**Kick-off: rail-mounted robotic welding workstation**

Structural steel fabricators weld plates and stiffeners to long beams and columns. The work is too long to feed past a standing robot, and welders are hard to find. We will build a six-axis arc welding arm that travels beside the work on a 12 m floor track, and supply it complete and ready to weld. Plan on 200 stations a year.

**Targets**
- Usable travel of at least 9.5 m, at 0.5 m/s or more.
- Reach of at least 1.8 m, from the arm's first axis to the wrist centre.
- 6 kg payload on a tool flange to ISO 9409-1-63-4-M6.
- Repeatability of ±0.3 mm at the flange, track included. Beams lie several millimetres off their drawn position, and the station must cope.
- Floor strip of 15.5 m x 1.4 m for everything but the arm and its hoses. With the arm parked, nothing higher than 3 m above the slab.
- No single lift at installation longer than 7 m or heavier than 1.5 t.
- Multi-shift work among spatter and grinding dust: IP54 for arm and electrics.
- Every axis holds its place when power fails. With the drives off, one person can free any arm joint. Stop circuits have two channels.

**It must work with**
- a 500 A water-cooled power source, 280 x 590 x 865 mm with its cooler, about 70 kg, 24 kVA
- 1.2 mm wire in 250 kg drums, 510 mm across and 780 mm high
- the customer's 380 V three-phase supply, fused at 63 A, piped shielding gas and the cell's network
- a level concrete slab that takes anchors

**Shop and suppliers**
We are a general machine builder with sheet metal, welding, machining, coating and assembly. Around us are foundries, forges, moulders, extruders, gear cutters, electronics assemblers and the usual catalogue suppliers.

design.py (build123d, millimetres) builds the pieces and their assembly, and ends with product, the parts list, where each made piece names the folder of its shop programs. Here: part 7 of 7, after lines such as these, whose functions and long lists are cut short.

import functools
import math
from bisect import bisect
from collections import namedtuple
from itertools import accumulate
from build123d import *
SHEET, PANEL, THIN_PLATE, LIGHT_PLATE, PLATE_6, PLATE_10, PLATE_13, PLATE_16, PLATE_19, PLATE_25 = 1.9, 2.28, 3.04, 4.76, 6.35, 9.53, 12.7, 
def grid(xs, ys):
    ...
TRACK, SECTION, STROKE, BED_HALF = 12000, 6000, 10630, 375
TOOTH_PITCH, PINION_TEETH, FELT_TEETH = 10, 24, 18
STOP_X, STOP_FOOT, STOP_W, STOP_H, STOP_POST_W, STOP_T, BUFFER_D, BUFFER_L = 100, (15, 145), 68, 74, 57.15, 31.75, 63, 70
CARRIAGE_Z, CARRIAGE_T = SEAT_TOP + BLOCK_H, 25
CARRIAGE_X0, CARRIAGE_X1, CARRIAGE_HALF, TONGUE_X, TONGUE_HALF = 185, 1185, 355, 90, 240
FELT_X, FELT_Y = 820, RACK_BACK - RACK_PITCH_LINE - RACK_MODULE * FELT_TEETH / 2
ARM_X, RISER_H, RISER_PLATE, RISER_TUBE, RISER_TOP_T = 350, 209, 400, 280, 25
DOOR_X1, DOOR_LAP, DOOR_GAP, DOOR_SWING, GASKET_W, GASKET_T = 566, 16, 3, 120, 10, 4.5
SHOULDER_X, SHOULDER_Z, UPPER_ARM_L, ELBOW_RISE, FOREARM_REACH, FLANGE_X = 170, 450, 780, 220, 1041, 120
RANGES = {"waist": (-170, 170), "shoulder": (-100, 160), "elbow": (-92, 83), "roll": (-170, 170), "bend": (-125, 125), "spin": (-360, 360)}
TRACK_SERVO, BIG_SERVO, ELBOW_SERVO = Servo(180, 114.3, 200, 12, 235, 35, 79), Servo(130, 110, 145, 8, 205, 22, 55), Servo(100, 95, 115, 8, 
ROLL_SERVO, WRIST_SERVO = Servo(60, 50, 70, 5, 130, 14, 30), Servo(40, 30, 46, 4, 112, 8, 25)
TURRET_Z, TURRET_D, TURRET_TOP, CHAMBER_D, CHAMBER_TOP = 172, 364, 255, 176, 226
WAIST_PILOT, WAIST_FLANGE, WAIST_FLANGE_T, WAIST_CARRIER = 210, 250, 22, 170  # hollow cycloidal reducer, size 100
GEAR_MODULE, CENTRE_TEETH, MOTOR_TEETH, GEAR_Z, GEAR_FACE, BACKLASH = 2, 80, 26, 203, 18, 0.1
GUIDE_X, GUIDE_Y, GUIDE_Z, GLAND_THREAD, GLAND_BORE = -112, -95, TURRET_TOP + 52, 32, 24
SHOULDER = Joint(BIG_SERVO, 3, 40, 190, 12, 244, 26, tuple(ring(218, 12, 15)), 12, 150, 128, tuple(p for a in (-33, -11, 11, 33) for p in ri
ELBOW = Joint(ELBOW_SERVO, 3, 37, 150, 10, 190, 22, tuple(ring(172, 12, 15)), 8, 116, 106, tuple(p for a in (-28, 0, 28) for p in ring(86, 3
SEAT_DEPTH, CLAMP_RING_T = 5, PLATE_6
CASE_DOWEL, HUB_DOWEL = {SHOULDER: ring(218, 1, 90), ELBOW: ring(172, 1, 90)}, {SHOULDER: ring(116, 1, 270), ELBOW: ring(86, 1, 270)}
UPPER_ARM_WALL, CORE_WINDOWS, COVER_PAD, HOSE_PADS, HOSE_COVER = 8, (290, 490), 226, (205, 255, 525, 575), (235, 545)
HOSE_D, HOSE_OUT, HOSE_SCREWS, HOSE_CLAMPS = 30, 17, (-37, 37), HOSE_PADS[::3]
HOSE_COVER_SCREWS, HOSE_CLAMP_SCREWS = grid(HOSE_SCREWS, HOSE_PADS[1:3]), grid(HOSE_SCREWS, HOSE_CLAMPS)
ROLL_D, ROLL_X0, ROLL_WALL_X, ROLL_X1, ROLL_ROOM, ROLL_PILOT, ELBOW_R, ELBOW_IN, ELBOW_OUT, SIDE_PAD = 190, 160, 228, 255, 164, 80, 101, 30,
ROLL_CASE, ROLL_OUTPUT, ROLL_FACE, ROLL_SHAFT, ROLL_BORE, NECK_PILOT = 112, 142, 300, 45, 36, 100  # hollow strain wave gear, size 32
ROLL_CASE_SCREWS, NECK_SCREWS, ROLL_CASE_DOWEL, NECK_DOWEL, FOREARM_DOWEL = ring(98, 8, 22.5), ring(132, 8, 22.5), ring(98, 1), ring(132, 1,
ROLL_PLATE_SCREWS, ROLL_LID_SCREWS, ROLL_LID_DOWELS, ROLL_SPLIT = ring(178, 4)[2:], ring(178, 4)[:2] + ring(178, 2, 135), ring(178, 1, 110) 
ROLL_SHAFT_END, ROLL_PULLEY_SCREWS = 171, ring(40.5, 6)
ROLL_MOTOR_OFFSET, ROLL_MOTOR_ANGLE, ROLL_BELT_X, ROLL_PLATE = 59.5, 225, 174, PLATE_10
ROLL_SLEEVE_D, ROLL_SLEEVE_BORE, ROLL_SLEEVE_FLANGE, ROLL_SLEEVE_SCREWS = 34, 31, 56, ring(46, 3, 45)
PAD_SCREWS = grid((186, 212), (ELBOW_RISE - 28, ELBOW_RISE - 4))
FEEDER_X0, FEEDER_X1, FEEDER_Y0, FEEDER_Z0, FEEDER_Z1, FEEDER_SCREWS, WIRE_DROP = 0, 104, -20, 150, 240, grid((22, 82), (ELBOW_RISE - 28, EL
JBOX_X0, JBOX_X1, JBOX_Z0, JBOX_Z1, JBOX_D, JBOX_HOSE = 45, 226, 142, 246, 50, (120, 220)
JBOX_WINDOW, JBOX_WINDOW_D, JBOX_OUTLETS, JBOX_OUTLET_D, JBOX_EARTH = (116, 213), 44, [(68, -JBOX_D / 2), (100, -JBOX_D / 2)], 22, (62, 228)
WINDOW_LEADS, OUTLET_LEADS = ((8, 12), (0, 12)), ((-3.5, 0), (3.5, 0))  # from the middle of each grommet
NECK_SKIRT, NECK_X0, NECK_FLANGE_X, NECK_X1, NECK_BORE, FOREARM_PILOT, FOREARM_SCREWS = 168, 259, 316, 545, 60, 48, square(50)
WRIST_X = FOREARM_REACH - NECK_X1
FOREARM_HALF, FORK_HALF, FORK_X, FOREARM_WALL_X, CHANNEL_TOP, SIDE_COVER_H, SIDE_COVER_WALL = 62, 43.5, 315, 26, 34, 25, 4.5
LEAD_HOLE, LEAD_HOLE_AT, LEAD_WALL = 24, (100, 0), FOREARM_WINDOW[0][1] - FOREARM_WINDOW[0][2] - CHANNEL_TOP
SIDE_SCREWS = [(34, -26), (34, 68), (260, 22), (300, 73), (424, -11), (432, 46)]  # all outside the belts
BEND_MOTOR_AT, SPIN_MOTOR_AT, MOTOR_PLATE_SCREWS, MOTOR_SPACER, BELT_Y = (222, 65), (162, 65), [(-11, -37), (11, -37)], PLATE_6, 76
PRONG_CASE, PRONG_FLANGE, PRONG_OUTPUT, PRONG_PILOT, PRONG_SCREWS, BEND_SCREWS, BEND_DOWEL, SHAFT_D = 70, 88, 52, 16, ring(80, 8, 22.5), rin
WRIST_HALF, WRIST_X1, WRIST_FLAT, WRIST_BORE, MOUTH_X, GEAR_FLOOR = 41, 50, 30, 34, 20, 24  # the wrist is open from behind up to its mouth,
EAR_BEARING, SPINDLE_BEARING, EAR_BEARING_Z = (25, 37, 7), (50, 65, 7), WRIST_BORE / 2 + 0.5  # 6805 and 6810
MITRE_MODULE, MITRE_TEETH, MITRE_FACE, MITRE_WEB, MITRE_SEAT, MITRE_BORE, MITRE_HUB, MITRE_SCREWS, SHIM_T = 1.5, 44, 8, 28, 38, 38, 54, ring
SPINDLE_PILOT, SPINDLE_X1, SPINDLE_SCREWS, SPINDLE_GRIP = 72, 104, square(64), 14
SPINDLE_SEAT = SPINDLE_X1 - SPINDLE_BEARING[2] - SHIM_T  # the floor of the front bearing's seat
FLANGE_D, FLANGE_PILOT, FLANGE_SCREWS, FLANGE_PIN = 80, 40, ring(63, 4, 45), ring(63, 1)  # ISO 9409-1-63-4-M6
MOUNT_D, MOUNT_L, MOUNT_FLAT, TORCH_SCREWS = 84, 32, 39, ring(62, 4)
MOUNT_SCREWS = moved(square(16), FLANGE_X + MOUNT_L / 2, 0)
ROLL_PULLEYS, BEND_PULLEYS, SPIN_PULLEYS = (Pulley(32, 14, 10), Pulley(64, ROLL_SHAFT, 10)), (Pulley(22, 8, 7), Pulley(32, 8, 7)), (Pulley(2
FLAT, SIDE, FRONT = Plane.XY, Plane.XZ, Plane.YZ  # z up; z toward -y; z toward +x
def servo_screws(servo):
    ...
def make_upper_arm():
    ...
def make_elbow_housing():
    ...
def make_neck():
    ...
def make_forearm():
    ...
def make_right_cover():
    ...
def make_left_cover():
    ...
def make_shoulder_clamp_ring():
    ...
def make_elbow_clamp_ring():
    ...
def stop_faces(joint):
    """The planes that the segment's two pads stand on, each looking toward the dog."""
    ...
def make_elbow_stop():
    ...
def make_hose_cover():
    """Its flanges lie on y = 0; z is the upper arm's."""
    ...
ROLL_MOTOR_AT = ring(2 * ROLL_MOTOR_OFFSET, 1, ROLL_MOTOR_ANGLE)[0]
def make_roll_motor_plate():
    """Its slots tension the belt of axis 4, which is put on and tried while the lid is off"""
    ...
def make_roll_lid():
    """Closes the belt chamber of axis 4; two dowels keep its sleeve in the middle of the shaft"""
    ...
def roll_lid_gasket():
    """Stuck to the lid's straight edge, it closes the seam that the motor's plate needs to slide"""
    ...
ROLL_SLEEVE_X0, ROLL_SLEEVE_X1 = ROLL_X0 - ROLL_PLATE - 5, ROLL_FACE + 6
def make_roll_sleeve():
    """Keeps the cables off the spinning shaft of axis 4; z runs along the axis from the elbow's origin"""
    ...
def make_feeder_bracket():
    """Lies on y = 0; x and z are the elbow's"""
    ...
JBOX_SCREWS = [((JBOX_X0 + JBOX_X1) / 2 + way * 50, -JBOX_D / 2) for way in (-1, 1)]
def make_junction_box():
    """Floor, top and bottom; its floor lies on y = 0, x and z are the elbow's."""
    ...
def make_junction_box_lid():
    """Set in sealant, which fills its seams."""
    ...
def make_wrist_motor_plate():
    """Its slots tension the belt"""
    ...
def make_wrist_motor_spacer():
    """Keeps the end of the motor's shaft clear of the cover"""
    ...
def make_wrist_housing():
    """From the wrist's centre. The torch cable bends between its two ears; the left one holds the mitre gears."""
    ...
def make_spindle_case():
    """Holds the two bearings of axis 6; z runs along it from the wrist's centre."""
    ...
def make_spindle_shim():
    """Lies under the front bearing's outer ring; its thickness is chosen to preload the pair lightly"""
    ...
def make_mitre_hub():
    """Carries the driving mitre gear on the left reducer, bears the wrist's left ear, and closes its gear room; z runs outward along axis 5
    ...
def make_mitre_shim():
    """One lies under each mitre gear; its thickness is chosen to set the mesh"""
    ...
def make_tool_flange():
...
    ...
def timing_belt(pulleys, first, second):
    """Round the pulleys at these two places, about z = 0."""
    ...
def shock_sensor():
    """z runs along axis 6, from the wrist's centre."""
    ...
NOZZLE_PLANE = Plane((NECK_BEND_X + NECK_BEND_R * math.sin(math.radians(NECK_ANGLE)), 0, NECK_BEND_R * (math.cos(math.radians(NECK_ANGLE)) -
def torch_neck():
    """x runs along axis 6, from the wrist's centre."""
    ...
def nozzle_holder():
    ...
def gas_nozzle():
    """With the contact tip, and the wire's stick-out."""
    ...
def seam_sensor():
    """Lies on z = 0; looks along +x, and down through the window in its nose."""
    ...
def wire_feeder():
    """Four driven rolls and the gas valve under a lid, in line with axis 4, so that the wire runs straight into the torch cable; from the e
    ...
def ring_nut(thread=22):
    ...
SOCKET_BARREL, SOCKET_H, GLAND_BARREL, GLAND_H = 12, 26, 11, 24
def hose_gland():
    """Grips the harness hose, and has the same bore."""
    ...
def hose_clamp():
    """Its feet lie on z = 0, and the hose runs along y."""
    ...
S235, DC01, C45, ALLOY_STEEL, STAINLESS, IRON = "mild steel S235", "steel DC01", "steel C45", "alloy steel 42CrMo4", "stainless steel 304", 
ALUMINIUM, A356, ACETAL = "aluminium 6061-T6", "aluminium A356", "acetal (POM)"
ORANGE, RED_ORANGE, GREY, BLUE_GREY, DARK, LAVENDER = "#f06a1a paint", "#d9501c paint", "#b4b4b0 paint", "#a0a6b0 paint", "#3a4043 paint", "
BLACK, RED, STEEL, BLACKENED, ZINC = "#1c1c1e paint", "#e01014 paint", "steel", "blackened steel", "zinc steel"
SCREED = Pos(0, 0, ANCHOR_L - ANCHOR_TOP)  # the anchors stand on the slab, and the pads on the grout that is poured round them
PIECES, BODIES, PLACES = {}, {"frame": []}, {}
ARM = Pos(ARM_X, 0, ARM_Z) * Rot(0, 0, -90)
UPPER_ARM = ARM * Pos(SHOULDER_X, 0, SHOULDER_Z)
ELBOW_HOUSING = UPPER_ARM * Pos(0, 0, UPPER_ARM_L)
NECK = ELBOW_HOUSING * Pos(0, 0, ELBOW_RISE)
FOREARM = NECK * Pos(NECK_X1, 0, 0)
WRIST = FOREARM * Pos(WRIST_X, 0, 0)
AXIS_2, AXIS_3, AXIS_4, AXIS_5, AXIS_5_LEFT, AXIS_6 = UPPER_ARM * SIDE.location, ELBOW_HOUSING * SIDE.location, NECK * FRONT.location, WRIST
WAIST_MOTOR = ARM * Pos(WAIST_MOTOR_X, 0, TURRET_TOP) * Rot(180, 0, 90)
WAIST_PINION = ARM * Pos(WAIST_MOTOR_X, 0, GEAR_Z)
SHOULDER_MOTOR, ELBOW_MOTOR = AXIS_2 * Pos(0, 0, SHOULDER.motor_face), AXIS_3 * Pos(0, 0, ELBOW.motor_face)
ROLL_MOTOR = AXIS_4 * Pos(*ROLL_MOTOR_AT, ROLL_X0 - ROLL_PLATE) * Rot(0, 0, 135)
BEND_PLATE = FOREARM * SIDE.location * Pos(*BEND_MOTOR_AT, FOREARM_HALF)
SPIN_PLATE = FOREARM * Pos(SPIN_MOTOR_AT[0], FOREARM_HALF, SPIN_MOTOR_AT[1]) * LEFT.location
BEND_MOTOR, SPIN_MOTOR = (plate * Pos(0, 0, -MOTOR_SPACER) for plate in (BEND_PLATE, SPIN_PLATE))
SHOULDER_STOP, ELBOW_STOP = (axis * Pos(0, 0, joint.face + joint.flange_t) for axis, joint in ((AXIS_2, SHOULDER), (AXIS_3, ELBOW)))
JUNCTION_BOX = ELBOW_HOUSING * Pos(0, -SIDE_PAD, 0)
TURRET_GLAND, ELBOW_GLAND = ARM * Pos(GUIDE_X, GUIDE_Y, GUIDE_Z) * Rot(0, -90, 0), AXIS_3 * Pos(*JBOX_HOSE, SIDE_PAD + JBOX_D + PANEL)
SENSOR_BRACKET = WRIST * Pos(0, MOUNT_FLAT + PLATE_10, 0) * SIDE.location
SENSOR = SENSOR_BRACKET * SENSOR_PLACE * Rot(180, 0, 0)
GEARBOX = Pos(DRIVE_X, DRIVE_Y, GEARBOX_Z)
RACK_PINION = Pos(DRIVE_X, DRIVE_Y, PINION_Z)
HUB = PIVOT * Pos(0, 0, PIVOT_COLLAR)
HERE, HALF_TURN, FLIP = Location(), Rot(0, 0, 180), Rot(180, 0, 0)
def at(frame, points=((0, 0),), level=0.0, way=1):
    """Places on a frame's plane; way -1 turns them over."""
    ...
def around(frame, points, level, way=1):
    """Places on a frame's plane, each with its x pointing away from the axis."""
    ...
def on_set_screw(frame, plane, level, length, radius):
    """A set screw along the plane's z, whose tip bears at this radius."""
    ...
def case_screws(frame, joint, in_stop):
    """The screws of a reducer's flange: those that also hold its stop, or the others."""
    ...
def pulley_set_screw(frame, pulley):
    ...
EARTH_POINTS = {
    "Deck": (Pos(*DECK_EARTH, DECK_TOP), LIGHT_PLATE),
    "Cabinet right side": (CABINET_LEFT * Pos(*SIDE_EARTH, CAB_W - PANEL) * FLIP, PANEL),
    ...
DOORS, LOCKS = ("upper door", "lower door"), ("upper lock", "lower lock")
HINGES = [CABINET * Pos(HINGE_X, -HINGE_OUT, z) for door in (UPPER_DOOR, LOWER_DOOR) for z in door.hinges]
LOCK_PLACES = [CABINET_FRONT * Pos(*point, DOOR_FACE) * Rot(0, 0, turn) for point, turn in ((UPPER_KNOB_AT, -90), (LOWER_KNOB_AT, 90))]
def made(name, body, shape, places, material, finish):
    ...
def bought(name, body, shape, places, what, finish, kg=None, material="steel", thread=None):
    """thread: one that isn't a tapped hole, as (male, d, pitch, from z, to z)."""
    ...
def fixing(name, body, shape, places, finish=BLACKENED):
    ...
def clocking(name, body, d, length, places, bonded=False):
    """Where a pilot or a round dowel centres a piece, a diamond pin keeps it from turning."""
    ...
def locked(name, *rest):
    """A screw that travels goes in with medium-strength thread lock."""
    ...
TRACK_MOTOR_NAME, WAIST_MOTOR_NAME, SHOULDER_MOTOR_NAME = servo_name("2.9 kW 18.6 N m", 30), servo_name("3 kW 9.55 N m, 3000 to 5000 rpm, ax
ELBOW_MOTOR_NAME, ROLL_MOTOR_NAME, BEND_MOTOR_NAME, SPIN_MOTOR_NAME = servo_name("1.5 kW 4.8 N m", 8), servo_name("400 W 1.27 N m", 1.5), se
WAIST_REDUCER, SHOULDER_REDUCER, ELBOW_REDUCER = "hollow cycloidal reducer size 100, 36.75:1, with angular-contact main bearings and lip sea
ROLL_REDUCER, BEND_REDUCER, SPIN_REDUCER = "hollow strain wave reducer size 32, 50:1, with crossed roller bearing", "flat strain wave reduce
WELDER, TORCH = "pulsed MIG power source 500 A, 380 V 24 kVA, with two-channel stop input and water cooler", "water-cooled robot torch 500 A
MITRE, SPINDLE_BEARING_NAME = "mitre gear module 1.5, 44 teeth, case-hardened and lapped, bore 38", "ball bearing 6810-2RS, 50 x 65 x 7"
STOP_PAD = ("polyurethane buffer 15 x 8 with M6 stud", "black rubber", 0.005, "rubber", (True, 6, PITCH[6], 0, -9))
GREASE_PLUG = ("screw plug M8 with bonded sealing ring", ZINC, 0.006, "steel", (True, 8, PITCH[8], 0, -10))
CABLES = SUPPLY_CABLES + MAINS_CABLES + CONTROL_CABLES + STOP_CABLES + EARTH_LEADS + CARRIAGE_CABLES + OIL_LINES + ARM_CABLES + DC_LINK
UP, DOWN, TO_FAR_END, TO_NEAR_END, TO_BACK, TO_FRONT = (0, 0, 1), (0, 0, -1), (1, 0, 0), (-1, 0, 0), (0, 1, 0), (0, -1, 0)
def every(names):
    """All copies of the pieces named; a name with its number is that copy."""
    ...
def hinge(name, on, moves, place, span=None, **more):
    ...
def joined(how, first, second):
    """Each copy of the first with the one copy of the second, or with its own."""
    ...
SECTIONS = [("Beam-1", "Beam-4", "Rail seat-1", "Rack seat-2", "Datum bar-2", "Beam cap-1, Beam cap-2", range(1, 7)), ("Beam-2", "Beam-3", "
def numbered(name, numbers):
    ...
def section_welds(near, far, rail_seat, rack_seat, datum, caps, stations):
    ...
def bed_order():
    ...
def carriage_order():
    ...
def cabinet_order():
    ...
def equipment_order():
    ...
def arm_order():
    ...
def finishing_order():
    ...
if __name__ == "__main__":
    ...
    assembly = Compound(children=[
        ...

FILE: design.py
        *bought("Shoulder stop pad", "turret", stop_pad(), [SHOULDER_STOP * plane.location for plane in stop_faces(SHOULDER)], *STOP_PAD),  # Shoulder stop pad
        *bought("Shoulder motor", "turret", servo_body(BIG_SERVO), SHOULDER_MOTOR, SHOULDER_MOTOR_NAME, BLACK, 7),  # Shoulder motor
        *bought("Shoulder motor rotor", "shoulder rotor", servo_rotor(BIG_SERVO), SHOULDER_MOTOR, SHOULDER_MOTOR_NAME, STEEL, 2.4),  # Shoulder motor rotor
        *locked("Shoulder motor screw", "turret", cap_screw(8, 25), at(SHOULDER_MOTOR, servo_screws(BIG_SERVO), -flange_t(BIG_SERVO), -1)),  # Shoulder motor screw with thread lock
        *fixing("Waist case seal", "turret", pilot_seal(WAIST_PILOT), ARM * Pos(0, 0, TURRET_Z + CASE_SEAL_Z), "black rubber"),  # Waist case seal
        *fixing("Shoulder case seal", "turret", pilot_seal(SHOULDER.pilot), AXIS_2 * Pos(0, 0, SHOULDER.face - CASE_SEAL_Z), "black rubber"),  # Shoulder case seal
        *fixing("Motor seal", "turret", pilot_seal(BIG_SERVO.pilot), [motor * Pos(0, 0, MOTOR_SEAL_Z) for motor in (WAIST_MOTOR, SHOULDER_MOTOR)], "black rubber"),  # Motor seal
        *made("Upper arm", "upper arm", make_upper_arm(), UPPER_ARM, A356, ORANGE),  # Upper arm
        *clocking("Hub dowel", "upper arm", 10, 24, around(AXIS_2, HUB_DOWEL[SHOULDER], SHOULDER.output_face - 12) + around(AXIS_3, HUB_DOWEL[ELBOW], ELBOW.output_face - 12)),  # Hub dowel
        *made("Shoulder clamp ring", "upper arm", make_shoulder_clamp_ring(), at(AXIS_2, level=SHOULDER.hub_floor), S235, ORANGE),  # Shoulder clamp ring
        *made("Elbow clamp ring", "upper arm", make_elbow_clamp_ring(), at(AXIS_3, level=ELBOW.hub_floor), S235, ORANGE),  # Elbow clamp ring
        *locked("Shoulder hub screw", "upper arm", cap_screw(12, 60), at(AXIS_2, SHOULDER.hub_screws, SHOULDER.hub_floor + CLAMP_RING_T)),  # Shoulder hub screw with thread lock
        *locked("Elbow hub screw", "upper arm", cap_screw(10, 50), at(AXIS_3, ELBOW.hub_screws, ELBOW.hub_floor + CLAMP_RING_T)),  # Elbow hub screw with thread lock
        *made("Hose cover", "upper arm", make_hose_cover(), UPPER_ARM * Pos(0, -COVER_PAD, 0), DC01, ORANGE),  # Hose cover
        *locked("Hose cover screw", "upper arm", button_screw(5, 10), at(AXIS_2, HOSE_COVER_SCREWS, COVER_PAD + SHEET)),  # Hose cover screw with thread lock
        *bought("Hose clamp", "upper arm", hose_clamp(), at(AXIS_2, grid((0,), HOSE_CLAMPS), COVER_PAD), "hinged clamp for a hose of 30", "black plastic", 0.025, "PA6"),  # Hose clamp
        *locked("Hose clamp screw", "upper arm", cap_screw(5, 16), at(AXIS_2, HOSE_CLAMP_SCREWS, COVER_PAD + 6), ZINC),  # Hose clamp screw with thread lock
        *bought("Elbow reducer output", "upper arm", cycloid_output(ELBOW), AXIS_3, ELBOW_REDUCER, STEEL, 4.6),  # Elbow reducer output
        *bought("Elbow reducer case", "elbow", cycloid_case(ELBOW), AXIS_3, ELBOW_REDUCER, ORANGE, 4.4),  # Elbow reducer case
        *bought("Elbow input gear", "elbow rotor", cycloid_input(ELBOW), ELBOW_MOTOR, ELBOW_REDUCER, STEEL, 0.3),  # Elbow input gear
        *locked("Elbow gear set screw", "elbow rotor", set_screw(5, 6), on_set_screw(ELBOW_MOTOR, SIDE, 22, 6, ELBOW_SERVO.shaft / 2)),  # Elbow gear set screw with thread lock
        *made("Elbow housing", "elbow", make_elbow_housing(), ELBOW_HOUSING, A356, ORANGE),  # Elbow housing
        *clocking("Elbow dowel", "elbow", 8, 20, around(AXIS_3, CASE_DOWEL[ELBOW], ELBOW.face - 10)),  # Elbow dowel
        *locked("Elbow case screw", "elbow", cap_screw(8, 35), case_screws(ELBOW_STOP, ELBOW, False)),  # Elbow case screw with thread lock
        *made("Elbow stop", "elbow", make_elbow_stop(), ELBOW_STOP, S235, BLACKENED),  # Elbow stop
        *locked("Elbow stop screw", "elbow", cap_screw(8, 45), case_screws(ELBOW_STOP, ELBOW, True)),  # Elbow stop screw with thread lock
        *bought("Elbow stop pad", "elbow", stop_pad(), [ELBOW_STOP * plane.location for plane in stop_faces(ELBOW)], *STOP_PAD),  # Elbow stop pad
        *bought("Elbow motor", "elbow", servo_body(ELBOW_SERVO), ELBOW_MOTOR, ELBOW_MOTOR_NAME, BLACK, 4.4),  # Elbow motor
        *bought("Elbow motor rotor", "elbow rotor", servo_rotor(ELBOW_SERVO), ELBOW_MOTOR, ELBOW_MOTOR_NAME, STEEL, 1.4),  # Elbow motor rotor
        *locked("Elbow motor screw", "elbow", cap_screw(8, 25), at(ELBOW_MOTOR, servo_screws(ELBOW_SERVO), -flange_t(ELBOW_SERVO), -1)),  # Elbow motor screw with thread lock
        *bought("Elbow grease plug", "elbow", grease_plug(), at(AXIS_3, ELBOW.ports, ELBOW.motor_face, -1), *GREASE_PLUG),  # Elbow grease plug
        *fixing("Elbow case seal", "elbow", pilot_seal(ELBOW.pilot), AXIS_3 * Pos(0, 0, ELBOW.face - CASE_SEAL_Z), "black rubber"),  # Elbow case seal
        *fixing("Elbow motor seal", "elbow", pilot_seal(ELBOW_SERVO.pilot), ELBOW_MOTOR * Pos(0, 0, MOTOR_SEAL_Z), "black rubber"),  # Elbow motor seal
        *made("Junction box", "elbow", make_junction_box(), JUNCTION_BOX, DC01, ORANGE),  # Junction box
        *locked("Junction box screw", "elbow", button_screw(5, 10), at(AXIS_3, PAD_SCREWS, SIDE_PAD + PANEL)),  # Junction box screw with thread lock
        *fixing("Junction box nut", "elbow", clinch_nut(4), at(JUNCTION_BOX, JBOX_SCREWS, JBOX_Z1 - PANEL, -1), ZINC),  # Junction box nut
        *bought("Window grommet", "elbow", box_grommet(JBOX_WINDOW_D, WINDOW_LEADS, 5.5), at(AXIS_3, [JBOX_WINDOW], SIDE_PAD + PANEL), "split EPDM membrane grommet for a hole of 44, two leads of 6", "black rubber", 0.008, "rubber"),  # Window grommet

        *bought("Outlet grommet", "elbow", box_grommet(JBOX_OUTLET_D, OUTLET_LEADS, 3.5), at(JUNCTION_BOX, JBOX_OUTLETS, JBOX_Z0, -1), "split EPDM membrane grommet for a hole of 22, two leads of 4 to 6", "black rubber", 0.002, "rubber"),  # Outlet grommet
        *made("Junction box lid", "elbow", make_junction_box_lid(), JUNCTION_BOX, DC01, ORANGE),  # Junction box lid
        *locked("Lid screw", "elbow", button_screw(4, 8), at(JUNCTION_BOX, JBOX_SCREWS, JBOX_Z1 + PANEL)),  # Lid screw with thread lock
        *bought("Elbow gland", "elbow", hose_gland(), ELBOW_GLAND, "hose gland M32", "#181818 plastic", 0.04, "PA6", (True, GLAND_THREAD, 1.5, 0, -GLAND_BARREL)),  # Elbow gland
        *bought("Elbow gland nut", "elbow", ring_nut(GLAND_THREAD), ELBOW_GLAND * Pos(0, 0, -PANEL - 6), "ring nut M32 x 1.5", "#181818 plastic", 0.01, "PA6", (False, GLAND_THREAD, 1.5, 0, 6)),  # Elbow gland nut
        *made("Feeder bracket", "elbow", make_feeder_bracket(), ELBOW_HOUSING * Pos(0, SIDE_PAD, 0), ALUMINIUM, "black anodised aluminium"),  # Feeder bracket
        *locked("Feeder bracket screw", "elbow", cap_screw(5, 16), at(AXIS_3, PAD_SCREWS, -SIDE_PAD - PLATE_10, -1)),  # Feeder bracket screw with thread lock
        *bought("Wire feeder", "elbow", wire_feeder(), ELBOW_HOUSING, "four-roll wire feeder 24 V 90 W with gas valve, in an insulating case", "#242424 plastic", 4.5, "PA6-GF30"),  # Wire feeder
        *locked("Feeder screw", "elbow", cap_screw(5, 20), at(AXIS_3, FEEDER_SCREWS, -SIDE_PAD - PLATE_10, -1)),  # Feeder screw with thread lock
        *bought("Roll reducer case", "elbow", roll_case(), AXIS_4, ROLL_REDUCER, BLACKENED, 1.2),  # Roll reducer case
        *bought("Roll reducer output", "forearm", roll_output(), AXIS_4, ROLL_REDUCER, STEEL, 1.3),  # Roll reducer output
        *bought("Roll wave generator", "roll input", roll_input(), AXIS_4, ROLL_REDUCER, STEEL, 0.7),  # Roll wave generator
        *locked("Roll case screw", "elbow", cap_screw(6, 40), at(AXIS_4, ROLL_CASE_SCREWS, ROLL_WALL_X, -1)),  # Roll case screw with thread lock
        *bought("Roll pulley", "roll input", timing_pulley(ROLL_PULLEYS[1]), AXIS_4 * Pos(0, 0, ROLL_BELT_X), "timing pulley 3M, 64 teeth", "aluminium", 0.05, "aluminium"),  # Roll pulley
        *locked("Roll pulley screw", "roll input", cap_screw(3, 8), at(AXIS_4, ROLL_PULLEY_SCREWS, ROLL_SHAFT_END - 3, -1)),  # Roll pulley screw with thread lock
        *made("Roll motor plate", "elbow", make_roll_motor_plate(), AXIS_4 * Pos(0, 0, ROLL_X0 - ROLL_PLATE), ALUMINIUM, ORANGE),  # Roll motor plate
        *made("Roll lid", "elbow", make_roll_lid(), AXIS_4 * Pos(0, 0, ROLL_X0 - ROLL_PLATE), ALUMINIUM, ORANGE),  # Roll lid
        *bought("Roll lid gasket", "elbow", roll_lid_gasket(), AXIS_4 * Pos(0, 0, ROLL_X0 - ROLL_PLATE), "self-adhesive EPDM foam strip 9 x 3, 0.19 m", "black rubber", 0.001, "foam"),  # Roll lid gasket
        *clocking("Roll dowel", "elbow", 5, 12, around(AXIS_4, ROLL_CASE_DOWEL, ROLL_X1 - 6)),  # Roll dowel
        *fixing("Roll lid dowel", "elbow", dowel(5, 12), at(AXIS_4, ROLL_LID_DOWELS, ROLL_X0 + 6, -1), STEEL),  # Roll lid dowel
        *locked("Roll plate screw", "elbow", cap_screw(6, 20), at(AXIS_4, ROLL_PLATE_SCREWS, ROLL_X0 - ROLL_PLATE, -1)),  # Roll plate screw with thread lock
        *locked("Roll lid screw", "elbow", cap_screw(5, 20), at(AXIS_4, ROLL_LID_SCREWS, ROLL_X0 - ROLL_PLATE, -1)),  # Roll lid screw with thread lock
        *made("Roll sleeve", "elbow", make_roll_sleeve(), AXIS_4, ALUMINIUM, "black anodised aluminium"),  # Roll sleeve
        *locked("Roll sleeve screw", "elbow", cap_screw(4, 12), at(AXIS_4, ROLL_SLEEVE_SCREWS, ROLL_SLEEVE_X0, -1)),  # Roll sleeve screw with thread lock
        *bought("Roll motor", "elbow", servo_body(ROLL_SERVO), ROLL_MOTOR, ROLL_MOTOR_NAME, BLACK, 1.3),  # Roll motor
        *bought("Roll motor rotor", "roll rotor", servo_rotor(ROLL_SERVO), ROLL_MOTOR, ROLL_MOTOR_NAME, STEEL, 0.4),  # Roll motor rotor
        *locked("Roll motor screw", "elbow", cap_screw(5, 16), at(ROLL_MOTOR, servo_screws(ROLL_SERVO), -flange_t(ROLL_SERVO), -1)),  # Roll motor screw with thread lock
        *bought("Roll motor pulley", "roll rotor", timing_pulley(ROLL_PULLEYS[0]), ROLL_MOTOR * Pos(0, 0, ROLL_BELT_X - ROLL_X0 + ROLL_PLATE), "timing pulley 3M, 32 teeth", "aluminium", 0.02, "aluminium"),  # Roll motor pulley
        *locked("Roll motor set screw", "roll rotor", set_screw(4, 6), pulley_set_screw(ROLL_MOTOR * Pos(0, 0, ROLL_BELT_X - ROLL_X0 + ROLL_PLATE), ROLL_PULLEYS[0])),  # Roll motor set screw with thread lock
        *bought("Roll belt", "elbow", timing_belt(ROLL_PULLEYS, ROLL_MOTOR_AT, (0, 0)), AXIS_4 * Pos(0, 0, ROLL_BELT_X), "timing belt HTD 267-3M-9", "black rubber", 0.01, "rubber"),  # Roll belt
        *made("Neck", "forearm", make_neck(), NECK, A356, ORANGE),  # Neck
        *clocking("Neck dowel", "forearm", 5, 12, around(AXIS_4, NECK_DOWEL, ROLL_FACE + 6, -1) + around(AXIS_4, FOREARM_DOWEL, NECK_X1 - 6)),  # Neck dowel
        *locked("Neck screw", "forearm", cap_screw(6, 45), at(AXIS_4, NECK_SCREWS, ROLL_X1 + 16, -1)),  # Neck screw with thread lock
        *made("Forearm", "forearm", make_forearm(), FOREARM, A356, ORANGE),  # Forearm
        *locked("Forearm screw", "forearm", cap_screw(8, 40), at(FOREARM * FRONT.location, FOREARM_SCREWS, FOREARM_WALL_X)),  # Forearm screw with thread lock
        *bought("Lead grommet", "forearm", lead_grommet(), at(FOREARM, [LEAD_HOLE_AT], CHANNEL_TOP), "split EPDM membrane grommet for a hole of 24 in a wall of 6", "black rubber", 0.003, "rubber"),  # Lead grommet
        *made("Wrist motor plate", "forearm", make_wrist_motor_plate(), [BEND_PLATE, SPIN_PLATE * HALF_TURN], S235, ZINC),  # Wrist motor plate
        *locked("Motor plate screw", "forearm", button_screw(4, 12), [p for plate in (BEND_PLATE, SPIN_PLATE * HALF_TURN) for p in at(plate, MOTOR_PLATE_SCREWS, THIN_PLATE)]),  # Motor plate screw with thread lock
        *made("Wrist motor spacer", "forearm", make_wrist_motor_spacer(), [BEND_MOTOR, SPIN_MOTOR], ALUMINIUM, "aluminium"),  # Wrist motor spacer
        *locked("Wrist motor screw", "forearm", button_screw(4, 16), [p for plate in (BEND_PLATE, SPIN_PLATE) for p in at(plate, servo_screws(WRIST_SERVO), THIN_PLATE)]),  # Wrist motor screw with thread lock
        *bought("Bend motor", "forearm", servo_body(WRIST_SERVO), BEND_MOTOR, BEND_MOTOR_NAME, BLACK, 0.65),  # Bend motor
        *bought("Bend motor rotor", "bend rotor", servo_rotor(WRIST_SERVO), BEND_MOTOR, BEND_MOTOR_NAME, STEEL, 0.15),  # Bend motor rotor
        *bought("Bend motor pulley", "bend rotor", timing_pulley(BEND_PULLEYS[0]), BEND_PLATE * Pos(0, 0, BELT_Y - FOREARM_HALF), "timing pulley 3M, 22 teeth", "aluminium", 0.01, "aluminium"),  # Bend motor pulley
        *locked("Bend motor set screw", "bend rotor", set_screw(3, 5), pulley_set_screw(BEND_PLATE * Pos(0, 0, BELT_Y - FOREARM_HALF), BEND_PULLEYS[0])),  # Bend motor set screw with thread lock
        *bought("Bend belt", "forearm", timing_belt(BEND_PULLEYS, (BEND_MOTOR_AT[0] - WRIST_X, BEND_MOTOR_AT[1]), (0, 0)), AXIS_5 * Pos(0, 0, BELT_Y), "timing belt HTD 645-3M-6", "black rubber", 0.01, "rubber"),  # Bend belt
        *bought("Bend pulley", "bend input", timing_pulley(BEND_PULLEYS[1]), AXIS_5 * Pos(0, 0, BELT_Y), "timing pulley 3M, 32 teeth, bore 8", "aluminium", 0.02, "aluminium"),  # Bend pulley
        *locked("Bend pulley set screw", "bend input", set_screw(3, 5), pulley_set_screw(AXIS_5 * Pos(0, 0, BELT_Y), BEND_PULLEYS[1])),  # Bend pulley set screw with thread lock
        *bought("Bend reducer case", "forearm", prong_case(), AXIS_5, BEND_REDUCER, BLACKENED, 0.35),  # Bend reducer case
        *bought("Bend reducer output", "wrist", prong_output(), AXIS_5, BEND_REDUCER, STEEL, 0.25),  # Bend reducer output
        *bought("Bend wave generator", "bend input", prong_input(), AXIS_5, BEND_REDUCER, STEEL, 0.08),  # Bend wave generator
        *locked("Bend case screw", "forearm", cap_screw(4, 12), at(AXIS_5, PRONG_SCREWS, FOREARM_HALF + 5)),  # Bend case screw with thread lock
        *bought("Spin motor", "forearm", servo_body(WRIST_SERVO), SPIN_MOTOR, SPIN_MOTOR_NAME, BLACK, 0.55),  # Spin motor
        *bought("Spin motor rotor", "spin rotor", servo_rotor(WRIST_SERVO), SPIN_MOTOR, SPIN_MOTOR_NAME, STEEL, 0.15),  # Spin motor rotor
        *bought("Spin motor pulley", "spin rotor", timing_pulley(SPIN_PULLEYS[0]), SPIN_PLATE * Pos(0, 0, BELT_Y - FOREARM_HALF), "timing pulley 3M, 24 teeth", "aluminium", 0.01, "aluminium"),  # Spin motor pulley
        *locked("Spin motor set screw", "spin rotor", set_screw(3, 5), pulley_set_screw(SPIN_PLATE * Pos(0, 0, BELT_Y - FOREARM_HALF), SPIN_PULLEYS[0])),  # Spin motor set screw with thread lock
        *bought("Spin belt", "forearm", timing_belt(SPIN_PULLEYS, (SPIN_MOTOR_AT[0] - WRIST_X, SPIN_MOTOR_AT[1]), (0, 0)), AXIS_5 * Pos(0, 0, -BELT_Y), "timing belt HTD 753-3M-6", "black rubber", 0.01, "rubber"),  # Spin belt
        *made("Right cover", "forearm", make_right_cover(), FOREARM * Pos(0, -FOREARM_HALF, 0), A356, ORANGE),  # Right cover
        *made("Left cover", "forearm", make_left_cover(), FOREARM * Pos(0, FOREARM_HALF, 0), A356, ORANGE),  # Left cover
        *locked("Side cover screw", "forearm", cap_screw(4, 30), [p for way in (1, -1) for p in at(FOREARM * SIDE.location, SIDE_SCREWS, way * (FOREARM_HALF + SIDE_COVER_H - 4), way)]),  # Side cover screw with thread lock
        *made("Wrist housing", "wrist", make_wrist_housing(), WRIST, ALUMINIUM, ORANGE),  # Wrist housing
        *clocking("Wrist dowel", "wrist", 4, 12, around(AXIS_5, BEND_DOWEL, WRIST_HALF + 6, -1), bonded=True),  # Wrist dowel
        *locked("Wrist screw", "wrist", cap_screw(5, 20), at(AXIS_5, BEND_SCREWS, WRIST_FLAT, -1)),  # Wrist screw with thread lock
        *bought("Spin pulley", "spin input", timing_pulley(SPIN_PULLEYS[1]), AXIS_5_LEFT * Pos(0, 0, BELT_Y), "timing pulley 3M, 24 teeth", "aluminium", 0.01, "aluminium"),  # Spin pulley
        *locked("Spin pulley set screw", "spin input", set_screw(3, 5), pulley_set_screw(AXIS_5_LEFT * Pos(0, 0, BELT_Y), SPIN_PULLEYS[1])),  # Spin pulley set screw with thread lock
        *bought("Spin reducer case", "forearm", prong_case(), AXIS_5_LEFT, SPIN_REDUCER, BLACKENED, 0.35),  # Spin reducer case
        *bought("Spin reducer output", "mitre shaft", prong_output(), AXIS_5_LEFT, SPIN_REDUCER, STEEL, 0.25),  # Spin reducer output
        *bought("Spin wave generator", "spin input", prong_input(), AXIS_5_LEFT, SPIN_REDUCER, STEEL, 0.08),  # Spin wave generator
        *locked("Spin case screw", "forearm", cap_screw(4, 12), at(AXIS_5_LEFT, PRONG_SCREWS, FOREARM_HALF + 5)),  # Spin case screw with thread lock
        *made("Mitre hub", "mitre shaft", make_mitre_hub(), AXIS_5_LEFT, C45, STEEL),  # Mitre hub
        *made("Mitre shim", ("mitre shaft", "flange"), make_mitre_shim(), [axis * Pos(0, 0, MITRE_SEAT - SHIM_T) for axis in (AXIS_5_LEFT, AXIS_6)], STAINLESS, "stainless steel"),  # Mitre shim
        *bought("Driving mitre gear", "mitre shaft", mitre_gear(0), AXIS_5_LEFT, MITRE, STEEL, 0.11),  # Driving mitre gear
        *locked("Driving gear screw", "mitre shaft", cap_screw(3, 20), at(AXIS_5_LEFT, MITRE_SCREWS, MITRE_WEB, -1)),  # Driving gear screw with thread lock
        *bought("Ear bearing inner ring", "mitre shaft", bearing_ring(EAR_BEARING, False), at(AXIS_5_LEFT, level=EAR_BEARING_Z), "BEARING 6805", STEEL),  # Ear bearing inner ring
        *bought("Ear bearing outer ring", "wrist", bearing_ring(EAR_BEARING, True), at(AXIS_5_LEFT, level=EAR_BEARING_Z), "BEARING 6805", STEEL),  # Ear bearing outer ring
        *made("Spindle case", "wrist", make_spindle_case(), AXIS_6, ALUMINIUM, ORANGE),  # Spindle case
        *locked("Spindle case screw", "wrist", cap_screw(5, 25), at(AXIS_6, SPINDLE_SCREWS, WRIST_X1 + SPINDLE_GRIP)),  # Spindle case screw with thread lock
        *made("Spindle shim", "wrist", make_spindle_shim(), AXIS_6 * Pos(0, 0, SPINDLE_SEAT), STAINLESS, "stainless steel"),  # Spindle shim
        *bought("Spindle bearing outer ring", "wrist", bearing_ring(SPINDLE_BEARING, True), [AXIS_6 * Pos(0, 0, z) for z in (MITRE_SEAT, SPINDLE_X1 - SPINDLE_BEARING[2])], SPINDLE_BEARING_NAME, STEEL, 0.03),  # Spindle bearing outer ring
        *bought("Spindle bearing inner ring", "flange", bearing_ring(SPINDLE_BEARING, False), [AXIS_6 * Pos(0, 0, z) for z in (MITRE_SEAT, SPINDLE_X1 - SPINDLE_BEARING[2])], SPINDLE_BEARING_NAME, STEEL, 0.02),  # Spindle bearing inner ring
        *bought("Driven mitre gear", "flange", mitre_gear(0.5), AXIS_6, MITRE + ", for the spindle", STEEL, 0.11),  # Driven mitre gear
        *locked("Driven gear screw", "flange", cap_screw(3, 16), at(AXIS_6, MITRE_SCREWS, MITRE_WEB, -1)),  # Driven gear screw with thread lock
        *made("Tool flange", "flange", make_tool_flange(), AXIS_6, C45, BLACKENED),  # Tool flange
        *clocking("Flange dowel", "flange", 6, 12, around(AXIS_6, FLANGE_PIN, FLANGE_X - 6)),  # Flange dowel
        *made("Torch mount", "flange", make_torch_mount(), AXIS_6, ALUMINIUM, "black anodised aluminium"),  # Torch mount
        *locked("Torch mount screw", "flange", cap_screw(6, 25), at(AXIS_6, FLANGE_SCREWS, FLANGE_X + 14)),  # Torch mount screw with thread lock
        *bought("Shock sensor", "flange", shock_sensor(), AXIS_6, TORCH, "#3a3a3e paint", 1.1, "aluminium"),  # Shock sensor
        *bought("Torch neck", "flange", torch_neck(), WRIST, TORCH, "#4664d0 paint", 0.9, "brass"),  # Torch neck
        *bought("Nozzle holder", "flange", nozzle_holder(), WRIST * NOZZLE_PLANE.location, TORCH, "#f0f0f0 plastic", 0.04, "PTFE"),  # Nozzle holder
        *bought("Gas nozzle", "flange", gas_nozzle(), WRIST * NOZZLE_PLANE.location, TORCH, "copper", 0.1, "copper"),  # Gas nozzle
        *locked("Shock sensor screw", "flange", cap_screw(5, 20), at(AXIS_6, TORCH_SCREWS, FLANGE_X + MOUNT_L + 10)),  # Shock sensor screw with thread lock
        *made("Sensor bracket", "flange", make_sensor_bracket(), SENSOR_BRACKET, ALUMINIUM, "black anodised aluminium"),  # Sensor bracket
        *locked("Sensor bracket screw", "flange", cap_screw(5, 16), at(SENSOR_BRACKET, MOUNT_SCREWS, 0, -1)),  # Sensor bracket screw with thread lock
        *bought("Seam sensor", "flange", seam_sensor(), SENSOR, "laser seam sensor 24 V 12 W with spatter window", "#6a141c paint", 0.7, "aluminium"),  # Seam sensor
        *locked("Seam sensor screw", "flange", cap_screw(5, 16), at(SENSOR_BRACKET, SENSOR_HOLES, PLATE_10)),  # Seam sensor screw with thread lock
    ])

    BUFFER_GAP = CARRIAGE_X0 - STOP_X - BUFFER_L
    TRAVEL_ENDS = (-BUFFER_GAP, STROKE + BUFFER_GAP)
    product = {
        "name": "Rail-mounted robotic welding workstation",
        "yearly": 200,
        "pieces": PIECES,
        "bodies": BODIES,
        "joins": [
            *section_welds(*SECTIONS[0]), *section_welds(*SECTIONS[1]), *joined("weld", "Stop post", "Stop foot"),
            *joined("weld", "Carriage cross rib, Carriage rib", "Carriage plate"), *joined("weld", "Carriage rib", "Carriage cross rib"),  # MAG fillets of 8 on both sides, stitched along the long ribs
            *joined("weld", "Riser wall", "Riser foot"), *joined("weld", "Riser wall", "Riser top"), *joined("weld", "Outrigger", "Riser wall-2"), *joined("weld", "Post, Post gusset", "Outrigger"), *joined("weld", "Post plate, Post gusset", "Post"),
            *joined("weld", "Deck foot, Deck rib, Deck", "Deck spine"), *joined("weld", "Deck rib, Mast pad, Deck weld nut", "Deck"), *joined("weld", "Roof weld nut", "Cabinet roof"),
            *joined("weld", "Cabinet floor, Cabinet shelf, Cabinet rib, Cabinet roof", "Cabinet left side"), *joined("weld", "Cabinet floor, Cabinet shelf, Cabinet roof", "Cabinet right side"),
            *joined("weld", "Mast foot, Mast cap", "Mast"), *joined("weld", "Mast pivot", "Mast cap"), *joined("weld", "Swing hub, Conduit hook", "Swing arm"),
            *joined("press", "Pivot bearing outer ring", "Swing hub"), *joined("press", "Pivot bearing inner ring", "Mast pivot"), *joined("press", "Base dowel, Base diamond pin", "Riser top"), *joined("press", "Flange dowel", "Tool flange"),
            *joined("press", "Ear bearing inner ring", "Mitre hub"), *joined("press", "Spindle bearing outer ring", "Spindle case"), *joined("press", "Spindle bearing inner ring", "Tool flange"),
            *joined("press", "Waist dowel", "Base"), *joined("press", "Turret dowel", "Turret"), *joined("press", "Hub dowel", "Shoulder reducer output, Elbow reducer output"),
            *joined("press", "Elbow dowel, Roll dowel, Roll lid dowel", "Elbow housing"), *joined("press", "Neck dowel", "Neck"),
            *joined("glue", "Wrist dowel", "Bend reducer output"), *joined("glue", "Ear bearing outer ring", "Wrist housing"),  # anaerobic retaining compound: a press would act through the reducers' bearings
            *joined("press", "Splice dowel", numbered("Splice plate", [1] * 4 + [2] * 4)), *joined("press", "Stop dowel", numbered("Stop foot", sorted([1, 2, 3, 4] * 2))), *joined("press", "Block pin", "Carriage plate"),
            *joined("glue", "Rail strip", "Middle rail"), *joined("glue", "Rail strip", "Rail-1, Rail-3"), *joined("glue", "Rail strip", "Rail-2, Rail-4"),
            *joined("weld", "Hinge pin", "Cabinet front"), *joined("weld", "Hinge socket", "Upper door, Upper door, Lower door, Lower door"), *joined("glue", "Upper gasket, Lower gasket, Roll lid gasket", "Upper door, Lower door, Roll lid"),
            *joined("press", "Blanking plug", "Cabinet left side"), *joined("press", "Filter nut", "Cabinet right side"),
            *joined("press", "Outrigger plug", "Outrigger"), *joined("press", "Spine plug", "Deck spine"), *joined("press", "Rib plug", "Deck rib"), *joined("press", "Swing arm plug", "Swing arm"), *joined("press", "Tube seal", "Waist reducer carrier"),
            *joined("press", "Tray nut", "Feed tray"), *joined("press", "Bracket nut", "Chain bracket"), *joined("press", "Deck nut", "Deck"), *joined("press", "Junction box nut", "Junction box"),
            *joined("press", "Left side nut", "Cabinet left side"), *joined("press", "Right side nut", "Cabinet right side"), *joined("press", "Earth stud", ", ".join(EARTH_POINTS)),
            *joined("snap", "Conduit grommet", "Conduit hook"), *joined("snap", "Window grommet, Outlet grommet", "Junction box"), *joined("snap", "Lead grommet", "Forearm"), *joined("snap", "Release button", "Connector plate"),
            *joined("rests", "Wire drum", "Deck"), *joined("clamp", "Drum ring", "Wire drum"), *joined("clamp", "Drum ring", "Drum cone"),
        ],
        # The arm's ranges are the controller's, which also keeps it off mast, cabinet and bed; axes 1 to 3 have hard stops just beyond them
        "joints": [
            {"name": "travel", "type": "slide", "on": "frame", "moves": "carriage", "at": tuple((SCREED * Pos(ARM_X, 0, CARRIAGE_Z)).position), "axis": TO_FAR_END, "range": TRAVEL_ENDS},
            hinge("waist", "carriage", "turret", ARM * Pos(0, 0, TURRET_Z), RANGES["waist"]),
            hinge("shoulder", "turret", "upper arm", AXIS_2 * FLIP, RANGES["shoulder"]),
            hinge("elbow", "upper arm", "elbow", AXIS_3 * FLIP, RANGES["elbow"]),
            hinge("roll", "elbow", "forearm", AXIS_4 * Pos(0, 0, ROLL_FACE), RANGES["roll"]),
            hinge("bend", "forearm", "wrist", AXIS_5_LEFT, RANGES["bend"]),
            hinge("spin", "wrist", "flange", AXIS_6 * Pos(0, 0, SPINDLE_X1), RANGES["spin"]),
            hinge("swing", "carriage", "swing arm", HUB, holds_by="load"),
            *(hinge(door, "carriage", door, HINGES[2 * k], (0, DOOR_SWING), after={LOCKS[k]: 90}, holds_by=[f"Lock cam-{k + 1}", "Cabinet front-1"], lifts_off=True) for k, door in enumerate(DOORS)),
            *(hinge(lock, DOORS[k], lock, LOCK_PLACES[k], (0, 90), holds_by=[f"Lock knob-{k + 1}", f"Lock housing-{k + 1}"]) for k, lock in enumerate(LOCKS)),
            hinge("rack pinion", "carriage", "rack pinion", RACK_PINION),
            hinge("track rotor", "carriage", "track rotor", GEARBOX),
            hinge("felt pinion", "carriage", "felt pinion", Pos(FELT_X, FELT_Y, PINION_Z)),
            hinge("centre gear", "turret", "centre gear", ARM * Pos(0, 0, GEAR_Z)),
            hinge("waist rotor", "turret", "waist rotor", WAIST_PINION),
            hinge("shoulder rotor", "turret", "shoulder rotor", SHOULDER_MOTOR * FLIP),
            hinge("elbow rotor", "elbow", "elbow rotor", ELBOW_MOTOR),
            hinge("roll input", "elbow", "roll input", AXIS_4 * Pos(0, 0, ROLL_X1)),
            hinge("roll rotor", "elbow", "roll rotor", ROLL_MOTOR),
            hinge("bend input", "forearm", "bend input", AXIS_5 * Pos(0, 0, FOREARM_HALF) * FLIP),
            hinge("bend rotor", "forearm", "bend rotor", BEND_MOTOR * FLIP),
            hinge("mitre shaft", "wrist", "mitre shaft", AXIS_5_LEFT * Pos(0, 0, EAR_BEARING_Z + EAR_BEARING[2] / 2)),
            hinge("spin input", "forearm", "spin input", AXIS_5_LEFT * Pos(0, 0, FOREARM_HALF)),
            hinge("spin rotor", "forearm", "spin rotor", SPIN_MOTOR),
        ],
        "stops": [{"joint": "travel", "at": end, "between": ["Carriage plate-1", buffer_copy]} for end, buffer_copy in zip(TRAVEL_ENDS, ("Buffer-1", "Buffer-3"))]
                 + [{"joint": door, "at": DOOR_SWING, "between": [f"Hinge socket-{2 * k + 1}", f"Hinge pin-{2 * k + 1}"]} for k, door in enumerate(DOORS)]
                 + [{"joint": lock, "at": end, "between": [f"Lock knob-{k}", f"Lock housing-{k}"]} for k, lock in enumerate(LOCKS, 1) for end in (0, 90)],
        "couples": [
            {"follows": "rack pinion", "drive": "travel", "ratio": 360 / (PINION_TEETH * TOOTH_PITCH), "between": ["Rack pinion-1", "Rack-1"], "unit": True},
            {"follows": "felt pinion", "drive": "travel", "ratio": 360 / (FELT_TEETH * TOOTH_PITCH), "between": ["Felt pinion-1", "Rack-1"], "unit": True},
            {"follows": "track rotor", "drive": "rack pinion", "ratio": 10, "between": ["Gearbox input-1", "Gearbox output-1"], "unit": True},
            {"follows": "centre gear", "drive": "waist", "ratio": -36.75, "between": ["Centre gear-1", "Waist reducer carrier-1"], "unit": True},
            {"follows": "waist rotor", "drive": "centre gear", "ratio": -CENTRE_TEETH / MOTOR_TEETH, "between": ["Motor pinion-1", "Centre gear-1"]},
            {"follows": "shoulder rotor", "drive": "shoulder", "ratio": 141, "between": ["Shoulder input gear-1", "Shoulder reducer output-1"], "unit": True},
            {"follows": "elbow rotor", "drive": "elbow", "ratio": 121, "between": ["Elbow input gear-1", "Elbow reducer output-1"], "unit": True},
            {"follows": "roll input", "drive": "roll", "ratio": -50, "between": ["Roll wave generator-1", "Roll reducer output-1"], "unit": True},
            {"follows": "roll rotor", "drive": "roll input", "between": ["Roll motor pulley-1", "Roll pulley-1"], "belt": "Roll belt-1"},
            {"follows": "bend input", "drive": "bend", "ratio": -80, "between": ["Bend wave generator-1", "Bend reducer output-1"], "unit": True},
            {"follows": "bend rotor", "drive": "bend input", "between": ["Bend motor pulley-1", "Bend pulley-1"], "belt": "Bend belt-1"},
            {"follows": "mitre shaft", "drive": "spin", "ratio": -1, "between": ["Driving mitre gear-1", "Driven mitre gear-1"]},
            {"follows": "spin input", "drive": "mitre shaft", "ratio": -50, "between": ["Spin wave generator-1", "Spin reducer output-1"], "unit": True},  # it turns with the bend axis too
            {"follows": "spin rotor", "drive": "spin input", "between": ["Spin motor pulley-1", "Spin pulley-1"], "belt": "Spin belt-1"},
        ],
        "drives": [
            {"joint": "travel", "by": ["Track motor-1", "Track motor rotor-1"], "rated": 4380, "peak": 9000, "speed": 600, "brake": True},
            {"joint": "waist", "by": ["Waist motor-1", "Waist motor rotor-1"], "rated": 860, "peak": 2150, "speed": 175, "brake": True},
            {"joint": "shoulder", "by": ["Shoulder motor-1", "Shoulder motor rotor-1"], "rated": 1070, "peak": 2690, "speed": 170, "brake": True},
            {"joint": "elbow", "by": ["Elbow motor-1", "Elbow motor rotor-1"], "rated": 410, "peak": 1030, "speed": 200, "brake": True},
            {"joint": "roll", "by": ["Roll motor-1", "Roll motor rotor-1"], "rated": 89, "peak": 216, "speed": 290, "brake": True},
            {"joint": "bend", "by": ["Bend motor-1", "Bend motor rotor-1"], "rated": 22, "peak": 43, "speed": 270, "brake": True},
            {"joint": "spin", "by": ["Spin motor-1", "Spin motor rotor-1"], "rated": 8.8, "peak": 16, "speed": 440, "brake": True, "with": "bend"},
        ],
        "tools": [{"on": "Tool flange-1", "at": tuple((SCREED * WRIST * Pos(FLANGE_X, 0, 0)).position), "payload_kg": 6}],

        # Supply rails
        #   380 V three-phase: supply box, 4 x 16 mm2 in the chain, isolator, and cores of 16 mm2 to the main breaker of 63 A and on to the branch breakers: 40 A and 4 x 10 mm2 for the power source (36 A);
        #   25 A and 4 x 4 mm2 for contactor, filter and the seven drives (22 A); 6 A and 3 x 1 mm2 for the power supply.
        #   Earth: 16 mm2 from the supply box to the bed, through the chain and the isolator's terminal to the earth bar, and from there to deck, case and back panel; 6 mm2 to front, doors, connector plate and junction box.
        #   24 V, 20 A: 4 mm2 from the power supply to the fuse block, and from its 4 A channels 1 mm2 to the safety relay, the controller (with fan and lubricator), the computer (with the seam sensor) and the drives' control stages.
        #   24 V for the arm's brakes, 3.4 A: from a channel of its own through a contact of the safety relay and one of the contactor to the terminal strip and the brake board, so that a stop sets them whatever a drive,
        #   a lead or a transistor does. In its third position, where it stays, the key switch makes the safety relay keep the drives off, and feeds that rail from the release battery through a break contact of the contactor;
        #   a button on the connector plate then frees one brake. The battery is charged from a channel of the fuse block, and its lead meets the key switch's at the safety relay's terminals.
        #   3.6 V: the cell on the brake board keeps the count of the arm's six encoders, and the one in the track encoder's lead that of the track.
        #   Welding current, 500 A: power source, dress pack, wire feeder, torch cable; back by the work return of 120 mm2 in the chain. None of it runs with the motors' leads.
        #   The dress pack holds 120 mm2, two water hoses, gas, and the cores of feeder and sensors; the torch cable a water-cooled lead, the wire's liner, water, gas and the sensors' cores. Each is drawn as one
        # Each motor, with its brake and encoder, hangs on a drive of its own, 30 A peak. Those of axes 2 and 3 short their motors' windings whenever they are off. Four links run from drive to drive: mains, the controller's bus, 24 V with both channels of safe torque off,
        # and the DC link of 540 V in 2 x 2.5 mm2, by which every axis brakes into the resistor on the travel drive's chopper
        #   Travel, 12 A rated: a power lead and an encoder lead through the duct.
        #   Axes 1 to 6, 9.2, 9.2, 4.7, 1.6, 0.8 and 0.6 A rated: from the drives to the terminal strip, and in two cables along the trough to the base's sockets. The leads of axes 1 and 2 go from there up the harness tube;
        #   the hose, 24 inside, takes the rest to the junction box, from where they go to axes 3 and 4, and through the bore of axis 4 to axes 5 and 6. The brake leads pass the brake board,
        #   and go on from it with the cell's leads: those of axes 1 and 2 up the harness tube to their motors' plugs, the rest through the hose.
        # Stop circuit, all in two channels and past the controller
        #   Into the safety relay: the cell's gate and floor stop buttons (supply box, stop cable in the chain), the pendant's stop and enabling switch (its socket), the cabinet's stop button, key switch and reset button,
        #   the two limit switches of the track, and the shock sensor (torch cable, dress pack, the power source's stop lead).
        #   Out of it: at once the power source's stop input, which ends arc and wire feed, and a signal to the controller, which brakes the axes; after 0.5 s the brakes' rail, safe torque off and the contactor.
        "cables": CABLES,
        "order": bed_order() + carriage_order() + cabinet_order() + equipment_order() + arm_order() + finishing_order(),
        "show": [
            {"move": {"travel": 2200, "waist": -25, "shoulder": 15, "elbow": 10, "bend": 70}, "seconds": 1.2},
            {"move": {"waist": 0, "shoulder": 35, "elbow": 15, "roll": 30, "bend": -25, "spin": -40}, "seconds": 0.8},
            {"move": {"travel": 7000}, "seconds": 2.2, "steady": True},
            {"move": {"waist": 30, "shoulder": 20, "elbow": 30, "roll": -40, "bend": 15, "spin": 60}, "seconds": 0.8},
            {"move": {"travel": 0, "waist": 0, "shoulder": 0, "elbow": 0, "roll": 0, "bend": 0, "spin": 0}, "seconds": 2},
        ],
        "tolerances": {"together": [["Splice plate", "Beam"], ["Stop foot", "Rail seat"], ["Stop foot", "Rack seat"]]},  # at the bed's trial assembly
        "stands": False,
        "mounted": every("Floor pad, Anchor stud"),
        "spec": {"grams": 3500000, "volts": 380, "watts": 29000, "mates": [["Tool flange-1", "PCD 63"]]},
    }
